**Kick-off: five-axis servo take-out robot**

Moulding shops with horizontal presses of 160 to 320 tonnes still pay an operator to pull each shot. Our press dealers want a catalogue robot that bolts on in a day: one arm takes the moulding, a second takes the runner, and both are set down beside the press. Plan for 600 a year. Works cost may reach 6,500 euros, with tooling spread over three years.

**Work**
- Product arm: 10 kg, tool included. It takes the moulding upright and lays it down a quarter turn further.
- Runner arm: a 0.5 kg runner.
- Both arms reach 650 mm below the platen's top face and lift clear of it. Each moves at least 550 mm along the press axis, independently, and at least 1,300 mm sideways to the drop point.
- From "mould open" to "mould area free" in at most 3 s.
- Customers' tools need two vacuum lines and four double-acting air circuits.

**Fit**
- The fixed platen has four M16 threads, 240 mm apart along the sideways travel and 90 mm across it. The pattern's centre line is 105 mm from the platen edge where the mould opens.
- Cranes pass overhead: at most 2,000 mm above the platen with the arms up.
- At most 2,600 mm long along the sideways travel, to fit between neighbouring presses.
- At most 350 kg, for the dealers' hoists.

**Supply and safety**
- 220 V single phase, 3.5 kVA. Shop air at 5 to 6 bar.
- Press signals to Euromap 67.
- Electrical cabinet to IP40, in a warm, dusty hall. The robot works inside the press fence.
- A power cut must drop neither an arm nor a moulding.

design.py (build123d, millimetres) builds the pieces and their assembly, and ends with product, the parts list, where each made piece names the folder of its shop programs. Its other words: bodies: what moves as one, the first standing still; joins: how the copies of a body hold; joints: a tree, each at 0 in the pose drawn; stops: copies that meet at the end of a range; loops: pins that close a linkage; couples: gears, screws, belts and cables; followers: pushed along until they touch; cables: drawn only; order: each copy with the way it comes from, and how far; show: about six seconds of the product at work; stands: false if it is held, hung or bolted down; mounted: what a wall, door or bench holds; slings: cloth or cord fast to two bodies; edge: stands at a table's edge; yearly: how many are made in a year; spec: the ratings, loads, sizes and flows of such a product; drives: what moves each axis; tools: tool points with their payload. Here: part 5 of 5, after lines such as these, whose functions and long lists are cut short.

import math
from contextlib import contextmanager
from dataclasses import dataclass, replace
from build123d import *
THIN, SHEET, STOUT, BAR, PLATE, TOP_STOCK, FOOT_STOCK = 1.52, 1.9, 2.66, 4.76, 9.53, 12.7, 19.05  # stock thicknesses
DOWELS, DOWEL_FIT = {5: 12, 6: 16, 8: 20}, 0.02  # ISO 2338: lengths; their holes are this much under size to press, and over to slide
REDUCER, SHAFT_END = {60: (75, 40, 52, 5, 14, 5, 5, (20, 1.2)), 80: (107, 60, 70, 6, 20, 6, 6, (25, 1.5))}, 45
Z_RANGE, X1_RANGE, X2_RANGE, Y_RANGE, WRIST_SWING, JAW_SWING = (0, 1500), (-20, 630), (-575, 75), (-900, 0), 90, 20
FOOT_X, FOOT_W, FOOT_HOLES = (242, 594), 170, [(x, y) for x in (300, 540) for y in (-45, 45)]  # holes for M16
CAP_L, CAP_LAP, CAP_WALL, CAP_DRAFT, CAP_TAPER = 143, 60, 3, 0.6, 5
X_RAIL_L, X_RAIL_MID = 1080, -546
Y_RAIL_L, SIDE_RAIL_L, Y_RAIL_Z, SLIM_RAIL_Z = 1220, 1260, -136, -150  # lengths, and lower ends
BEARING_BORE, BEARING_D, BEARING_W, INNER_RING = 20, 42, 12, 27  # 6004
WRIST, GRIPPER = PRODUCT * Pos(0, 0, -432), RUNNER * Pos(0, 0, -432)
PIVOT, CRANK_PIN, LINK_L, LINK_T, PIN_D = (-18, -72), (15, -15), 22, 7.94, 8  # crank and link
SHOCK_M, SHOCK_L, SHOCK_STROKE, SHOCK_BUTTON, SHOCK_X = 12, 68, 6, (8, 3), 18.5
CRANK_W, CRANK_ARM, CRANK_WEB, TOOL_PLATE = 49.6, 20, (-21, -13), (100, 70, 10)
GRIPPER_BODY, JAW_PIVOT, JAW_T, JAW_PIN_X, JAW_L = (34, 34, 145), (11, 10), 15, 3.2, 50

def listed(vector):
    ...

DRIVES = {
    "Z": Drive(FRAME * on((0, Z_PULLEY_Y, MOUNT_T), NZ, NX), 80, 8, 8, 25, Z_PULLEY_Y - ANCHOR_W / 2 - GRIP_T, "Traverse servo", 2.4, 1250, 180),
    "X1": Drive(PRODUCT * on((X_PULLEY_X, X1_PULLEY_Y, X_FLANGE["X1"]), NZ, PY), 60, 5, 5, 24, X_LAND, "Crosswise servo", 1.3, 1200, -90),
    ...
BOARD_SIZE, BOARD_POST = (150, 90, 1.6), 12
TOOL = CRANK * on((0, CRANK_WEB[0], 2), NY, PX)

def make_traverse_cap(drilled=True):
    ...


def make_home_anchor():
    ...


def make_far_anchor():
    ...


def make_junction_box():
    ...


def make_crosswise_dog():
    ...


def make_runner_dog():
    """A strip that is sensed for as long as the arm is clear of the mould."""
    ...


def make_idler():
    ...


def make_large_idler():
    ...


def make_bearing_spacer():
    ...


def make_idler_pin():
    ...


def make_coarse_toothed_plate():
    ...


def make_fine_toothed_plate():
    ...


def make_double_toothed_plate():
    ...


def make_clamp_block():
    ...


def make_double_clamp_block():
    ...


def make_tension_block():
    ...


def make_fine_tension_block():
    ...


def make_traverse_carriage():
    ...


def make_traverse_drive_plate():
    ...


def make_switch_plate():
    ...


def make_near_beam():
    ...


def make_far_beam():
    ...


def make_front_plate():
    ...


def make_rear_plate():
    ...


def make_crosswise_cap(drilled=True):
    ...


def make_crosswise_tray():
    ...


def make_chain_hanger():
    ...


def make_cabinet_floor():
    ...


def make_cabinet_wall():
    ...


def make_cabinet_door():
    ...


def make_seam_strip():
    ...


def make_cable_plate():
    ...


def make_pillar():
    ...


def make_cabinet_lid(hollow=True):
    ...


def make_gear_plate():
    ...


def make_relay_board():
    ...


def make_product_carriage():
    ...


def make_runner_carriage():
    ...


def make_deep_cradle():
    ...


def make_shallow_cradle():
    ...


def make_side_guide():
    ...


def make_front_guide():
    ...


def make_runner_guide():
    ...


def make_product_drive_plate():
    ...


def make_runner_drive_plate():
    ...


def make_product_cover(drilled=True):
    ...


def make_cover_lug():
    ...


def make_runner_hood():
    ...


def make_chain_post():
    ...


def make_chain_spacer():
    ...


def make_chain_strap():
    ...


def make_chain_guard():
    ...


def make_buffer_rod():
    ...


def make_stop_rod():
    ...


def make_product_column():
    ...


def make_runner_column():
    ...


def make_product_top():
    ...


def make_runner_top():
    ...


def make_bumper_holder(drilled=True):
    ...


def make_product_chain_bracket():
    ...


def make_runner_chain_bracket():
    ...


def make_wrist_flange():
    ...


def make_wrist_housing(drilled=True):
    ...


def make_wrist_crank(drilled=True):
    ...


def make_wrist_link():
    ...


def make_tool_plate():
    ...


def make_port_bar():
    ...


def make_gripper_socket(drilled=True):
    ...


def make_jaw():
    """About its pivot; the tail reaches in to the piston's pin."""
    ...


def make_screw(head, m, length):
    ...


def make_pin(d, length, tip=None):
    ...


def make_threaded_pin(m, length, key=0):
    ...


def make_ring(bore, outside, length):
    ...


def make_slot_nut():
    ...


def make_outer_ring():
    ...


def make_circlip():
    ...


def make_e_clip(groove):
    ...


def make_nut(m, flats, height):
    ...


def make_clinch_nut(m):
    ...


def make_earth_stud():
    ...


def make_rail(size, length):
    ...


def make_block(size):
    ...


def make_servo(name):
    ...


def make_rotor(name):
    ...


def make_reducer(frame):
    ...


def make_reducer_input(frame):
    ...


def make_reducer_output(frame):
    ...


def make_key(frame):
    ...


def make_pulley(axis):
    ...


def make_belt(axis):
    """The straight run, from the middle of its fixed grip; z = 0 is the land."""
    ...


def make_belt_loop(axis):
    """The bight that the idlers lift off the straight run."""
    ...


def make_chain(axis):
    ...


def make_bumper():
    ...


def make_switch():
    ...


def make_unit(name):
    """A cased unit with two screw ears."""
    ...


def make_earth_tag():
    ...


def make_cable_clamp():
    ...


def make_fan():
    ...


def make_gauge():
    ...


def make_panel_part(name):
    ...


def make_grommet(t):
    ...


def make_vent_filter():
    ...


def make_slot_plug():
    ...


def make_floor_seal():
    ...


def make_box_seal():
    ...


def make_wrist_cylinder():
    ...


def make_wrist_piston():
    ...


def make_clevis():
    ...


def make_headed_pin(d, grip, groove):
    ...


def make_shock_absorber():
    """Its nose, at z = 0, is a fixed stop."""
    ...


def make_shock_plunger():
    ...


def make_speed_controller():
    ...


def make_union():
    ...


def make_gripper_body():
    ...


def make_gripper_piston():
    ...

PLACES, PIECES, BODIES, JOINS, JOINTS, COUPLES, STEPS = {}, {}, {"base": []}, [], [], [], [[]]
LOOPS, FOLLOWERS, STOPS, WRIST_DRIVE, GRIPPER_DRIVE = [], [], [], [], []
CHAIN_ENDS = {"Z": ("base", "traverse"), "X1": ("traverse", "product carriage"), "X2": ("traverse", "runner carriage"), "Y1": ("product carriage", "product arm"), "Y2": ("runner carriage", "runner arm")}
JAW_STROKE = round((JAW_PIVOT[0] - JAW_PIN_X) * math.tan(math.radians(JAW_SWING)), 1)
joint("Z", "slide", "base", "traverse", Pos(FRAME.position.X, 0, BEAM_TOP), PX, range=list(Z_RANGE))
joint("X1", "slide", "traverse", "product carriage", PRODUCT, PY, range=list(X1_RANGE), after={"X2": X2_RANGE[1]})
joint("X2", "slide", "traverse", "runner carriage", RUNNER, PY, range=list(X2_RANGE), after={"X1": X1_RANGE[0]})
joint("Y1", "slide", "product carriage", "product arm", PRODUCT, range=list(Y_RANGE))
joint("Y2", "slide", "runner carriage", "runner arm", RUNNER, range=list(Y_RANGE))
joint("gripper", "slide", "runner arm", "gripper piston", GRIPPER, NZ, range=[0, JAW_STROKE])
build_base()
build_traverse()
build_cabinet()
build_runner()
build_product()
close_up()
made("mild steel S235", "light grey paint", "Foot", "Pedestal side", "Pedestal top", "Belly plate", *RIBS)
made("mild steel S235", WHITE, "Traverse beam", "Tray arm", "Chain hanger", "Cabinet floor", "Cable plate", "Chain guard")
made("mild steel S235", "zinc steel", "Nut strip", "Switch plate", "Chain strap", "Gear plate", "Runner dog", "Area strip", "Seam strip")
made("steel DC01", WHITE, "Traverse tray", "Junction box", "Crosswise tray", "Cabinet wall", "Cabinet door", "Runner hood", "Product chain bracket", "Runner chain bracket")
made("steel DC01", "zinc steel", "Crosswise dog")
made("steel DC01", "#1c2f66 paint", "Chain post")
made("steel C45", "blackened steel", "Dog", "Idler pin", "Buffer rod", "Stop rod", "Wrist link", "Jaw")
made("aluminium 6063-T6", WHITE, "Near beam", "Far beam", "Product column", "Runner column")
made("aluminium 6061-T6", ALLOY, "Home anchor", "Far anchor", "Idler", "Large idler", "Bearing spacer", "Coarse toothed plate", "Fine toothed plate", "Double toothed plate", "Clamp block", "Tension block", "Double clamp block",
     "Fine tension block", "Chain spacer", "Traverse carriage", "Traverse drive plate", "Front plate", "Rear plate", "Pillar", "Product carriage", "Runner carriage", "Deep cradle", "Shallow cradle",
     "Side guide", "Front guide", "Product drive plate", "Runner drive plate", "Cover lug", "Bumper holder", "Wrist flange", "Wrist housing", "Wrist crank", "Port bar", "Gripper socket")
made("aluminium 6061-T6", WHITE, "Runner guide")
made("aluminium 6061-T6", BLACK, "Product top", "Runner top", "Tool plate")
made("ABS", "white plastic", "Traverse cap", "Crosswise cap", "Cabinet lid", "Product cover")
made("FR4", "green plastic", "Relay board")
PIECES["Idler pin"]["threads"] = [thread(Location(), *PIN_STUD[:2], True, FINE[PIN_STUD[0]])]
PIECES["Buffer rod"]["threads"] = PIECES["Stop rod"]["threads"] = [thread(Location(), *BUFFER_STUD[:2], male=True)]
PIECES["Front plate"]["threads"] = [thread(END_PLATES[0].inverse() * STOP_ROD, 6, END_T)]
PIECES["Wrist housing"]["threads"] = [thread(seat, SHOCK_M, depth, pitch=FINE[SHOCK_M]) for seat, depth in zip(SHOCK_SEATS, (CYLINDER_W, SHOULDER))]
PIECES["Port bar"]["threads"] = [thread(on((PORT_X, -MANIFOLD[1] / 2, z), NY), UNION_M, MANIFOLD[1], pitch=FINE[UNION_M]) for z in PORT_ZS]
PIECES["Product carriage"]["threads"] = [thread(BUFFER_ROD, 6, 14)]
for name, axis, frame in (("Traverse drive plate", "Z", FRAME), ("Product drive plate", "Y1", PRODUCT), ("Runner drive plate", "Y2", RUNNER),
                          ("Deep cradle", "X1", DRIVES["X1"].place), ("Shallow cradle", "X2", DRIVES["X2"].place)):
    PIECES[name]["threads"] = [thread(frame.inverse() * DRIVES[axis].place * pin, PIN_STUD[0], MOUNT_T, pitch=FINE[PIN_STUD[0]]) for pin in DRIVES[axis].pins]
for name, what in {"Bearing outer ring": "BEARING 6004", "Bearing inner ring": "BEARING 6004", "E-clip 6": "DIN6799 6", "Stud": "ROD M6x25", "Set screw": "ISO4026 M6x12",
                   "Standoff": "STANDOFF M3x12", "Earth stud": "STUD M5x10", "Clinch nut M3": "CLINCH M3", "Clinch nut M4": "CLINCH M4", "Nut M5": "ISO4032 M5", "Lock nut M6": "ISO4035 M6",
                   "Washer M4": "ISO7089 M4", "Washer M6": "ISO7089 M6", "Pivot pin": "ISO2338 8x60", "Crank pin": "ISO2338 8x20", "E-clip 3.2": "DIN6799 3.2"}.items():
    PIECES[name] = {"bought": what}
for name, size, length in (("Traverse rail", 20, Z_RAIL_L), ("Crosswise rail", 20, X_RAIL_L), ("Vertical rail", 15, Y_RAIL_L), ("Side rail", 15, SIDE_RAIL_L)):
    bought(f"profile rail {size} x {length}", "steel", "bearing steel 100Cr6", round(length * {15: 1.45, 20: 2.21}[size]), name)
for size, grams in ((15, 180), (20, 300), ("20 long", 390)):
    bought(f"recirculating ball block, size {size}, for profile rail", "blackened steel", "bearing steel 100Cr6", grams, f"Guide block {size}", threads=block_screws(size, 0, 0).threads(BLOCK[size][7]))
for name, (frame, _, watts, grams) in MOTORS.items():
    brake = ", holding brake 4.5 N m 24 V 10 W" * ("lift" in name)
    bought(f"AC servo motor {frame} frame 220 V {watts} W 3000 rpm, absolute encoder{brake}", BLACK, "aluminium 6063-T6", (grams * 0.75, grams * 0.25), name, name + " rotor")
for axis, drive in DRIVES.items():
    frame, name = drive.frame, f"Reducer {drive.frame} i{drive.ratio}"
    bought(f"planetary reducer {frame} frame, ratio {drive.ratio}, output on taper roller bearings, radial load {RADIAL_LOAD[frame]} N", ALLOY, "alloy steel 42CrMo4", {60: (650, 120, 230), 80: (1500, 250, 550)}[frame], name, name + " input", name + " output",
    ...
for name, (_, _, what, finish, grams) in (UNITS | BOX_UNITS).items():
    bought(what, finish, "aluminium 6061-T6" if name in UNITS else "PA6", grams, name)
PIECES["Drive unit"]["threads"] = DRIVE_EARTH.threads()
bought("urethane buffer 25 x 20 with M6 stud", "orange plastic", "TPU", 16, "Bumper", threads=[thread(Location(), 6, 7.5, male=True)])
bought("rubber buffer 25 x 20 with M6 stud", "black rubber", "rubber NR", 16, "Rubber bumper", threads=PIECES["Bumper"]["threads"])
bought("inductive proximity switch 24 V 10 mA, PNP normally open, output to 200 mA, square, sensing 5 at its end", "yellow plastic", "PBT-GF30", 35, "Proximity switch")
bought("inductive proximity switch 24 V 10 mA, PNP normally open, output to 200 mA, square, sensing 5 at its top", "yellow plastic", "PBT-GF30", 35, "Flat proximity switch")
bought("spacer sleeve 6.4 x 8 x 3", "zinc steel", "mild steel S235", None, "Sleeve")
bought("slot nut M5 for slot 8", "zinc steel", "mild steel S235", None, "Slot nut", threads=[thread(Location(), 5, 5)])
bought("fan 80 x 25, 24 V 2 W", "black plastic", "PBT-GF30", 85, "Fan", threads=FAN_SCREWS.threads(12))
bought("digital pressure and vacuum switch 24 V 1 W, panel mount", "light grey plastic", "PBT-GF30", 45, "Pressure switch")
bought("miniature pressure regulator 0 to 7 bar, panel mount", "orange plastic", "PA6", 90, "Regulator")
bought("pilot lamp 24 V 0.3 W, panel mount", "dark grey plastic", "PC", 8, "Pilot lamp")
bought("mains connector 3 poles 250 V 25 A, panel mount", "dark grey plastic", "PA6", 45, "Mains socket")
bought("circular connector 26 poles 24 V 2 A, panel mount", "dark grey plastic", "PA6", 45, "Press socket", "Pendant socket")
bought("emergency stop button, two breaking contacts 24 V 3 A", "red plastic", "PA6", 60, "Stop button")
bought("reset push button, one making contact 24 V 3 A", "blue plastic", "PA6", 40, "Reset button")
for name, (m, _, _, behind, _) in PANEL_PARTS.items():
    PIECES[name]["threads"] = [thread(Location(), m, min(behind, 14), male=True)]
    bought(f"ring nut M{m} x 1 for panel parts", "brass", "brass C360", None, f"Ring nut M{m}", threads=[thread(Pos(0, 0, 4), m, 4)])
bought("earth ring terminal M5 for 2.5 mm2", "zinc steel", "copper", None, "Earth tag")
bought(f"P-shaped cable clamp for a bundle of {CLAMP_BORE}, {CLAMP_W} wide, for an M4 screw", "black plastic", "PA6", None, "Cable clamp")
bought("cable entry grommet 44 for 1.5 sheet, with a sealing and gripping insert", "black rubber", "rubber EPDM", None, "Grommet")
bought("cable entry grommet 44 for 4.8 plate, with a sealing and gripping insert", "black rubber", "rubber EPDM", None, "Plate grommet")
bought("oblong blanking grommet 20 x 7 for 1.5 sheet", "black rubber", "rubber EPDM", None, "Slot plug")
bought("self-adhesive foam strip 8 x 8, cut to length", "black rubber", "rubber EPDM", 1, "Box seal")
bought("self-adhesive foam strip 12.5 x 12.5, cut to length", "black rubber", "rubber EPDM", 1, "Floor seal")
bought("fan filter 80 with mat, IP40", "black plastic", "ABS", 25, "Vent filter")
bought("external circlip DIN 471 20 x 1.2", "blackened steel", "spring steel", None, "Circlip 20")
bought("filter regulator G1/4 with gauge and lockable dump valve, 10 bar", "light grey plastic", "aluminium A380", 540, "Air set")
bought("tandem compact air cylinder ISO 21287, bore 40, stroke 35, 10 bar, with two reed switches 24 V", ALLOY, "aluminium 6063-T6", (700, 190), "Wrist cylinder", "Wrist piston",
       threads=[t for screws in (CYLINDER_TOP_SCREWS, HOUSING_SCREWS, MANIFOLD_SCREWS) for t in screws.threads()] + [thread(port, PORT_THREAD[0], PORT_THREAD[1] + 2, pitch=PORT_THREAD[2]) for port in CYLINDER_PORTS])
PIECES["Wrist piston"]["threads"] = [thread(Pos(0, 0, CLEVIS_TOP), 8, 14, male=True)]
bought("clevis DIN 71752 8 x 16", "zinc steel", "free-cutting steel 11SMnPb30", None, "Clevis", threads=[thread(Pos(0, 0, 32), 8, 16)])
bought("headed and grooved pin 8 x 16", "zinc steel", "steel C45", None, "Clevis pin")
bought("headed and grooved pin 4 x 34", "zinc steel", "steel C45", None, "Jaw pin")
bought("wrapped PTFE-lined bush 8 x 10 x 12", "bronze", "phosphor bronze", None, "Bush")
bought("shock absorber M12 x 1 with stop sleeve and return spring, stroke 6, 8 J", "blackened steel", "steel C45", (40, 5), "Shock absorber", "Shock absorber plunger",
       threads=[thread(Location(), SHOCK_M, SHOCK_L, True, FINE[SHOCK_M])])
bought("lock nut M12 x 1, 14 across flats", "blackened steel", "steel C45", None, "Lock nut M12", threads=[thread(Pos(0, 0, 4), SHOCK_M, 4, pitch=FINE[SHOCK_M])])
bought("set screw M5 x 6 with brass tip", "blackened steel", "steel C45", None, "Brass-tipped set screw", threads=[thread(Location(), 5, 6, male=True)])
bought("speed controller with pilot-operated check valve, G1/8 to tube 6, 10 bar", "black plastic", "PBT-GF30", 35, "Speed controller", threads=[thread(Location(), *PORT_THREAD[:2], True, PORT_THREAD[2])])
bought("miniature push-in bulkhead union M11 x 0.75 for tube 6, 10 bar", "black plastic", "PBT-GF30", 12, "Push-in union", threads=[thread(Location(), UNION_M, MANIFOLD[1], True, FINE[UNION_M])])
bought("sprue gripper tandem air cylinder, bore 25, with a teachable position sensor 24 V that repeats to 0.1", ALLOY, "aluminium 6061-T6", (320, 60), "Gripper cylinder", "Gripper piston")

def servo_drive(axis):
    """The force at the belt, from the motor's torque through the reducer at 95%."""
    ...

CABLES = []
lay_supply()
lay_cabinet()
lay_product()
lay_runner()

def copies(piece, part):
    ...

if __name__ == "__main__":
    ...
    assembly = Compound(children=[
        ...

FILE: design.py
        *copies("Terminal strip", make_unit("Terminal strip")),  # Terminal strip
        *copies("Mains terminals", make_unit("Mains terminals")),  # Mains terminals
        *copies("Earth tag", make_earth_tag()),  # Earth tag
        *copies("Junction box", make_junction_box()),  # Junction box
        *copies("Box seal", make_box_seal()),  # Box seal
        *copies("Earth stud", make_earth_stud()),  # Earth stud
        *copies("Nut M5", make_nut(5, 8, 4.7)),  # Nut M5
        *copies("Mains socket", make_panel_part("Mains socket")),  # Mains socket
        *copies("Ring nut M20", make_nut(20, 25, 4)),  # Ring nut M20
        *copies("Press socket", make_panel_part("Press socket")),  # Press socket
        *copies("Pendant socket", make_panel_part("Pendant socket")),  # Pendant socket
        *copies("Stop button", make_panel_part("Stop button")),  # Stop button
        *copies("Reset button", make_panel_part("Reset button")),  # Reset button
        *copies("Ring nut M22", make_nut(22, 27, 4)),  # Ring nut M22
        *copies("Grommet", make_grommet(THIN)),  # Grommet
        *copies("Home anchor", make_home_anchor()),  # Home anchor
        *copies("Bumper", make_bumper()),  # Bumper
        *copies("Traverse carriage", make_traverse_carriage()),  # Traverse carriage
        *copies("Guide block 20", make_block(20)),  # Guide block 20
        *copies("Guide block 20 long", make_block("20 long")),  # Guide block 20 long
        *copies("Switch plate", make_switch_plate()),  # Switch plate
        *copies("Proximity switch", make_switch()),  # Proximity switch
        *copies("Bumper holder", make_bumper_holder()),  # Bumper holder
        *copies("Traverse drive plate", make_traverse_drive_plate()),  # Traverse drive plate
        *copies("Reducer 80 i8", make_reducer(80)),  # Reducer 80 i8
        *copies("Reducer 80 i8 input", make_reducer_input(80)),  # Reducer 80 i8 input
        *copies("Reducer 80 i8 output", make_reducer_output(80)),  # Reducer 80 i8 output
        *copies("Key 80", make_key(80)),  # Key 80
        *copies("Pulley 25 teeth", make_pulley("Z")),  # Pulley 25 teeth
        *copies("Large washer M6", make_ring(6.4, *REDUCER[80][7])),  # Large washer M6
        *copies("Idler pin", make_idler_pin()),  # Idler pin
        *copies("Idler", make_idler()),  # Idler
        *copies("Large idler", make_large_idler()),  # Large idler
        *copies("Bearing outer ring", make_outer_ring()),  # Bearing outer ring
        *copies("Bearing inner ring", make_ring(BEARING_BORE, INNER_RING, BEARING_W)),  # Bearing inner ring
        *copies("Bearing spacer", make_bearing_spacer()),  # Bearing spacer
        *copies("Circlip 20", make_circlip()),  # Circlip 20
        *copies("Traverse servo", make_servo("Traverse servo")),  # Traverse servo
        *copies("Traverse servo rotor", make_rotor("Traverse servo")),  # Traverse servo rotor
        *copies("Near beam", make_near_beam()),  # Near beam
        *copies("Far beam", make_far_beam()),  # Far beam
        *copies("Crosswise rail", make_rail(20, X_RAIL_L)),  # Crosswise rail
        *copies("Slot nut", make_slot_nut()),  # Slot nut
        *copies("Crosswise dog", make_crosswise_dog()),  # Crosswise dog
        *copies("Crosswise tray", make_crosswise_tray()),  # Crosswise tray
        *copies("Chain hanger", make_chain_hanger()),  # Chain hanger
        *copies("Plate grommet", make_grommet(BAR)),  # Plate grommet
        *copies("Rear plate", make_rear_plate()),  # Rear plate
        *copies("Far anchor", make_far_anchor()),  # Far anchor
        *copies("Coarse toothed plate", make_coarse_toothed_plate()),  # Coarse toothed plate
        *copies("Tension block", make_tension_block()),  # Tension block
        *copies("Z belt", make_belt("Z")),  # Z belt
        *copies("Z belt loop", make_belt_loop("Z")),  # Z belt loop
        *copies("Clamp block", make_clamp_block()),  # Clamp block
        *copies("Lock nut M6", make_nut(6, 10, 3)),  # Lock nut M6
        *copies("Cabinet floor", make_cabinet_floor()),  # Cabinet floor
        *copies("Gear plate", make_gear_plate()),  # Gear plate
        *copies("Standoff", make_ring(3, 4.2, BOARD_POST)),  # Standoff
        *copies("Power supply", make_unit("Power supply")),  # Power supply
        *copies("Breaker", make_unit("Breaker")),  # Breaker
        *copies("Fuse holder", make_unit("Fuse holder")),  # Fuse holder
        *copies("Safety relay", make_unit("Safety relay")),  # Safety relay
        *copies("Contactor", make_unit("Contactor")),  # Contactor
        *copies("Mains filter", make_unit("Mains filter")),  # Mains filter
        *copies("Braking resistor", make_unit("Braking resistor")),  # Braking resistor
        *copies("Drive unit", make_unit("Drive unit")),  # Drive unit
        *copies("Valve manifold", make_unit("Valve manifold")),  # Valve manifold
        *copies("Vacuum generator", make_unit("Vacuum generator")),  # Vacuum generator
        *copies("Relay board", make_relay_board()),  # Relay board
        *copies("Stud", make_threaded_pin(6, 25)),  # Stud
        *copies("Pillar", make_pillar()),  # Pillar
        *copies("Cabinet wall", make_cabinet_wall()),  # Cabinet wall
        *copies("Pressure switch", make_gauge()),  # Pressure switch
        *copies("Regulator", make_panel_part("Regulator")),  # Regulator
        *copies("Ring nut M16", make_nut(16, 21, 4)),  # Ring nut M16
        *copies("Pilot lamp", make_panel_part("Pilot lamp")),  # Pilot lamp
        *copies("Ring nut M12", make_nut(12, 17, 4)),  # Ring nut M12
        *copies("Fan", make_fan()),  # Fan
        *copies("Vent filter", make_vent_filter()),  # Vent filter
        *copies("Slot plug", make_slot_plug()),  # Slot plug
        *copies("Seam strip", make_seam_strip()),  # Seam strip
        *copies("Floor seal", make_floor_seal()),  # Floor seal
        *copies("Cable plate", make_cable_plate()),  # Cable plate
        *copies("Cabinet door", make_cabinet_door()),  # Cabinet door
        *copies("Runner carriage", make_runner_carriage()),  # Runner carriage
        *copies("Runner guide", make_runner_guide()),  # Runner guide
        *copies("Runner drive plate", make_runner_drive_plate()),  # Runner drive plate
        *copies("Reducer 80 i5", make_reducer(80)),  # Reducer 80 i5
        *copies("Reducer 80 i5 input", make_reducer_input(80)),  # Reducer 80 i5 input
        *copies("Reducer 80 i5 output", make_reducer_output(80)),  # Reducer 80 i5 output
        *copies("Pulley 36 teeth", make_pulley("Y2")),  # Pulley 36 teeth
        *copies("Runner column", make_runner_column()),  # Runner column
        *copies("Vertical rail", make_rail(15, Y_RAIL_L)),  # Vertical rail
        *copies("Side rail", make_rail(15, SIDE_RAIL_L)),  # Side rail
        *copies("Guide block 15", make_block(15)),  # Guide block 15
        *copies("Runner top", make_runner_top()),  # Runner top
        *copies("Gripper socket", make_gripper_socket()),  # Gripper socket
        *copies("Runner chain bracket", make_runner_chain_bracket()),  # Runner chain bracket
        *copies("Runner dog", make_runner_dog()),  # Runner dog
        *copies("Fine toothed plate", make_fine_toothed_plate()),  # Fine toothed plate
        *copies("Y2 belt", make_belt("Y2")),  # Y2 belt
        *copies("Y2 belt loop", make_belt_loop("Y2")),  # Y2 belt loop
        *copies("Shallow cradle", make_shallow_cradle()),  # Shallow cradle
        *copies("Reducer 60 i5", make_reducer(60)),  # Reducer 60 i5
        *copies("Reducer 60 i5 input", make_reducer_input(60)),  # Reducer 60 i5 input
        *copies("Reducer 60 i5 output", make_reducer_output(60)),  # Reducer 60 i5 output
        *copies("Key 60", make_key(60)),  # Key 60
        *copies("Pulley 24 teeth", make_pulley("X1")),  # Pulley 24 teeth
        *copies("Large washer M5", make_ring(5.3, *REDUCER[60][7])),  # Large washer M5
        *copies("Crosswise servo", make_servo("Crosswise servo")),  # Crosswise servo
        *copies("Crosswise servo rotor", make_rotor("Crosswise servo")),  # Crosswise servo rotor
        *copies("Runner lift servo", make_servo("Runner lift servo")),  # Runner lift servo
        *copies("Runner lift servo rotor", make_rotor("Runner lift servo")),  # Runner lift servo rotor
        *copies("Chain guard", make_chain_guard()),  # Chain guard
        *copies("Flat proximity switch", make_switch()),  # Flat proximity switch
        *copies("Chain post", make_chain_post()),  # Chain post
        *copies("Chain spacer", make_chain_spacer()),  # Chain spacer
        *copies("Gripper cylinder", make_gripper_body()),  # Gripper cylinder
        *copies("Gripper piston", make_gripper_piston()),  # Gripper piston
        *copies("Jaw", make_jaw()),  # Jaw
        *copies("Jaw pin", make_headed_pin(4, GRIPPER_BODY[1], 3.2)),  # Jaw pin
        *copies("E-clip 3.2", make_e_clip(3.2)),  # E-clip 3.2
        *copies("Set screw", make_threaded_pin(6, 12, 3)),  # Set screw
        *copies("Product carriage", make_product_carriage()),  # Product carriage
        *copies("Cover lug", make_cover_lug()),  # Cover lug
        *copies("Side guide", make_side_guide()),  # Side guide
        *copies("Front guide", make_front_guide()),  # Front guide
        *copies("Product drive plate", make_product_drive_plate()),  # Product drive plate
        *copies("Product column", make_product_column()),  # Product column
        *copies("Rubber bumper", make_bumper()),  # Rubber bumper
        *copies("Product top", make_product_top()),  # Product top
        *copies("Product chain bracket", make_product_chain_bracket()),  # Product chain bracket
        *copies("Y1 belt", make_belt("Y1")),  # Y1 belt
        *copies("Y1 belt loop", make_belt_loop("Y1")),  # Y1 belt loop
        *copies("Deep cradle", make_deep_cradle()),  # Deep cradle
        *copies("Product lift servo", make_servo("Product lift servo")),  # Product lift servo
        *copies("Product lift servo rotor", make_rotor("Product lift servo")),  # Product lift servo rotor
        *copies("Chain strap", make_chain_strap()),  # Chain strap
        *copies("Buffer rod", make_buffer_rod()),  # Buffer rod
        *copies("Wrist cylinder", make_wrist_cylinder()),  # Wrist cylinder
        *copies("Wrist piston", make_wrist_piston()),  # Wrist piston
        *copies("Wrist flange", make_wrist_flange()),  # Wrist flange
        *copies("Clevis", make_clevis()),  # Clevis
        *copies("Wrist link", make_wrist_link()),  # Wrist link
        *copies("Clevis pin", make_headed_pin(PIN_D, 16, 6)),  # Clevis pin
        *copies("E-clip 6", make_e_clip(6)),  # E-clip 6
        *copies("Wrist housing", make_wrist_housing()),  # Wrist housing
        *copies("Shock absorber", make_shock_absorber()),  # Shock absorber
        *copies("Shock absorber plunger", make_shock_plunger()),  # Shock absorber plunger
        *copies("Lock nut M12", make_nut(SHOCK_M, 14, 4)),  # Lock nut M12
        *copies("Brass-tipped set screw", make_threaded_pin(5, 6, 2.5)),  # Brass-tipped set screw
        *copies("Speed controller", make_speed_controller()),  # Speed controller
        *copies("Wrist crank", make_wrist_crank()),  # Wrist crank
        *copies("Bush", make_ring(PIN_D + 0.04, 10.04, 12)),  # Bush
        *copies("Pivot pin", make_pin(PIN_D, 60)),  # Pivot pin
        *copies("Crank pin", make_pin(PIN_D, CRANK_ARM)),  # Crank pin
        *copies("Tool plate", make_tool_plate()),  # Tool plate
        *copies("Port bar", make_port_bar()),  # Port bar
        *copies("Push-in union", make_union()),  # Push-in union
        *copies("Double toothed plate", make_double_toothed_plate()),  # Double toothed plate
        *copies("Fine tension block", make_fine_tension_block()),  # Fine tension block
        *copies("X1 belt", make_belt("X1")),  # X1 belt
        *copies("X1 belt loop", make_belt_loop("X1")),  # X1 belt loop
        *copies("X2 belt", make_belt("X2")),  # X2 belt
        *copies("X2 belt loop", make_belt_loop("X2")),  # X2 belt loop
        *copies("Double clamp block", make_double_clamp_block()),  # Double clamp block
        *copies("Front plate", make_front_plate()),  # Front plate
        *copies("Stop rod", make_stop_rod()),  # Stop rod
        *copies("Z drag chain", make_chain("Z")),  # Z drag chain
        *copies("X1 drag chain", make_chain("X1")),  # X1 drag chain
        *copies("X2 drag chain", make_chain("X2")),  # X2 drag chain
        *copies("Y1 drag chain", make_chain("Y1")),  # Y1 drag chain
        *copies("Y2 drag chain", make_chain("Y2")),  # Y2 drag chain
        *copies("Washer M4", make_ring(4.3, 9, 0.8)),  # Washer M4
        *copies("Traverse cap", make_traverse_cap()),  # Traverse cap
        *copies("Crosswise cap", make_crosswise_cap()),  # Crosswise cap
        *copies("Runner hood", make_runner_hood()),  # Runner hood
        *copies("Clinch nut M3", make_clinch_nut(3)),  # Clinch nut M3
        *copies("Cable clamp", make_cable_clamp()),  # Cable clamp
        *copies("Product cover", make_product_cover()),  # Product cover
        *copies("Cabinet lid", make_cabinet_lid()),  # Cabinet lid
        *copies("Sleeve", make_ring(6.4, 8, CAP_WALL)),  # Sleeve
        *copies("Washer M6", make_ring(6.4, 12, 1.6)),  # Washer M6
        *copies("Dowel 5x12", make_pin(5, DOWELS[5])),  # Dowel 5x12
        *copies("Dowel 6x16", make_pin(6, DOWELS[6])),  # Dowel 6x16
        *copies("Dowel 8x20", make_pin(8, DOWELS[8])),  # Dowel 8x20
        *copies("Button screw M3x6", make_screw("button", 3, 6)),  # Button screw M3x6
        *copies("Button screw M4x6", make_screw("button", 4, 6)),  # Button screw M4x6
        *copies("Button screw M4x8", make_screw("button", 4, 8)),  # Button screw M4x8
        *copies("Button screw M4x10", make_screw("button", 4, 10)),  # Button screw M4x10
        *copies("Button screw M4x12", make_screw("button", 4, 12)),  # Button screw M4x12
        *copies("Button screw M4x25", make_screw("button", 4, 25)),  # Button screw M4x25
        *copies("Button screw M4x40", make_screw("button", 4, 40)),  # Button screw M4x40
        *copies("Button screw M5x8", make_screw("button", 5, 8)),  # Button screw M5x8
        *copies("Button screw M5x10", make_screw("button", 5, 10)),  # Button screw M5x10
        *copies("Button screw M5x12", make_screw("button", 5, 12)),  # Button screw M5x12
        *copies("Button screw M6x12", make_screw("button", 6, 12)),  # Button screw M6x12
        *copies("Button screw M6x16", make_screw("button", 6, 16)),  # Button screw M6x16
        *copies("Cap screw M3x16", make_screw("cap", 3, 16)),  # Cap screw M3x16
        *copies("Cap screw M4x12", make_screw("cap", 4, 12)),  # Cap screw M4x12
        *copies("Cap screw M4x16", make_screw("cap", 4, 16)),  # Cap screw M4x16
        *copies("Cap screw M4x30", make_screw("cap", 4, 30)),  # Cap screw M4x30
        *copies("Cap screw M4x40", make_screw("cap", 4, 40)),  # Cap screw M4x40
        *copies("Cap screw M5x6", make_screw("cap", 5, 6)),  # Cap screw M5x6
        *copies("Cap screw M5x8", make_screw("cap", 5, 8)),  # Cap screw M5x8
        *copies("Cap screw M5x12", make_screw("cap", 5, 12)),  # Cap screw M5x12
        *copies("Cap screw M5x16", make_screw("cap", 5, 16)),  # Cap screw M5x16
        *copies("Cap screw M5x20", make_screw("cap", 5, 20)),  # Cap screw M5x20
        *copies("Cap screw M5x30", make_screw("cap", 5, 30)),  # Cap screw M5x30
        *copies("Cap screw M5x45", make_screw("cap", 5, 45)),  # Cap screw M5x45
        *copies("Cap screw M6x12", make_screw("cap", 6, 12)),  # Cap screw M6x12
        *copies("Cap screw M6x16", make_screw("cap", 6, 16)),  # Cap screw M6x16
        *copies("Cap screw M6x20", make_screw("cap", 6, 20)),  # Cap screw M6x20
        *copies("Cap screw M6x35", make_screw("cap", 6, 35)),  # Cap screw M6x35
        *copies("Cap screw M6x120", make_screw("cap", 6, 120)),  # Cap screw M6x120
        *copies("Cap screw M8x25", make_screw("cap", 8, 25)),  # Cap screw M8x25
        *copies("Cap screw M8x35", make_screw("cap", 8, 35)),  # Cap screw M8x35
        *copies("Cap screw M10x35", make_screw("cap", 10, 35)),  # Cap screw M10x35
        *copies("Countersunk screw M4x12", make_screw("flat", 4, 12)),  # Countersunk screw M4x12
        *copies("Countersunk screw M4x20", make_screw("flat", 4, 20)),  # Countersunk screw M4x20
        *copies("Countersunk screw M5x20", make_screw("flat", 5, 20)),  # Countersunk screw M5x20
        *copies("Countersunk screw M6x20", make_screw("flat", 6, 20)),  # Countersunk screw M6x20
    ])

product = {
    "name": "Five-axis servo take-out robot",
    "yearly": 600,
    "pieces": PIECES,
    "bodies": BODIES,
    "joins": JOINS,
    "joints": JOINTS,
    "loops": LOOPS,
    "couples": COUPLES,
    "followers": FOLLOWERS,
    "stops": STOPS,
    "slings": [[f"{axis} drag chain-1", *ends] for axis, ends in CHAIN_ENDS.items()],
    "cables": CABLES,
    "drives": [*map(servo_drive, DRIVES),
               {"joint": "wrist", "by": WRIST_DRIVE, "rated": 13, "peak": 16, "speed": 180},  # two pistons of 40 pulling at 5 and 6 bar, where the crank's arm is least
               {"joint": "gripper", "by": GRIPPER_DRIVE, "rated": 440, "peak": 530, "speed": 30}],  # two pistons of 25 likewise: 34 N at each jaw's tip
    "tools": [{"on": "Tool plate-1", "at": listed((WRIST * TOOL * Pos(0, 0, TOOL_PLATE[2])).position), "payload_kg": 10},
              {"on": "Jaw-1", "at": listed((GRIPPER * Pos(0, 0, JAW_PIVOT[1] - JAW_L)).position), "payload_kg": 0.5}],
    "order": STEPS[0],
    "stands": False,
    "mounted": ["Foot-1"],
    "edge": [0, -1, FOOT_W / 2 + 20],  # the platen's edge; the mould opens beyond it
    "show": [
        {"move": {"Y1": -650, "Y2": -650, "gripper": JAW_STROKE}, "seconds": 0.8},
        {"move": {"X1": 200, "X2": -180}, "seconds": 0.5},
        {"move": {"gripper": 0}, "seconds": 0.2},
        {"move": {"X1": 60, "X2": -60}, "seconds": 0.4},
        {"move": {"Y1": 0, "Y2": 0}, "seconds": 0.7},
        {"move": {"Z": 950, "wrist": WRIST_SWING}, "seconds": 1.1},
        {"move": {"Y1": -500, "Y2": -300, "gripper": JAW_STROKE}, "seconds": 0.6},
        {"move": {"Y1": 0, "Y2": 0, "gripper": 0}, "seconds": 0.6},
        {"move": {"Z": 0, "X1": 0, "X2": 0, "wrist": 0}, "seconds": 1.1}],
    "spec": {"grams": 310000, "volts": 220, "watts": 3500, "ip": 40, "size": [2275, None, None]},
}
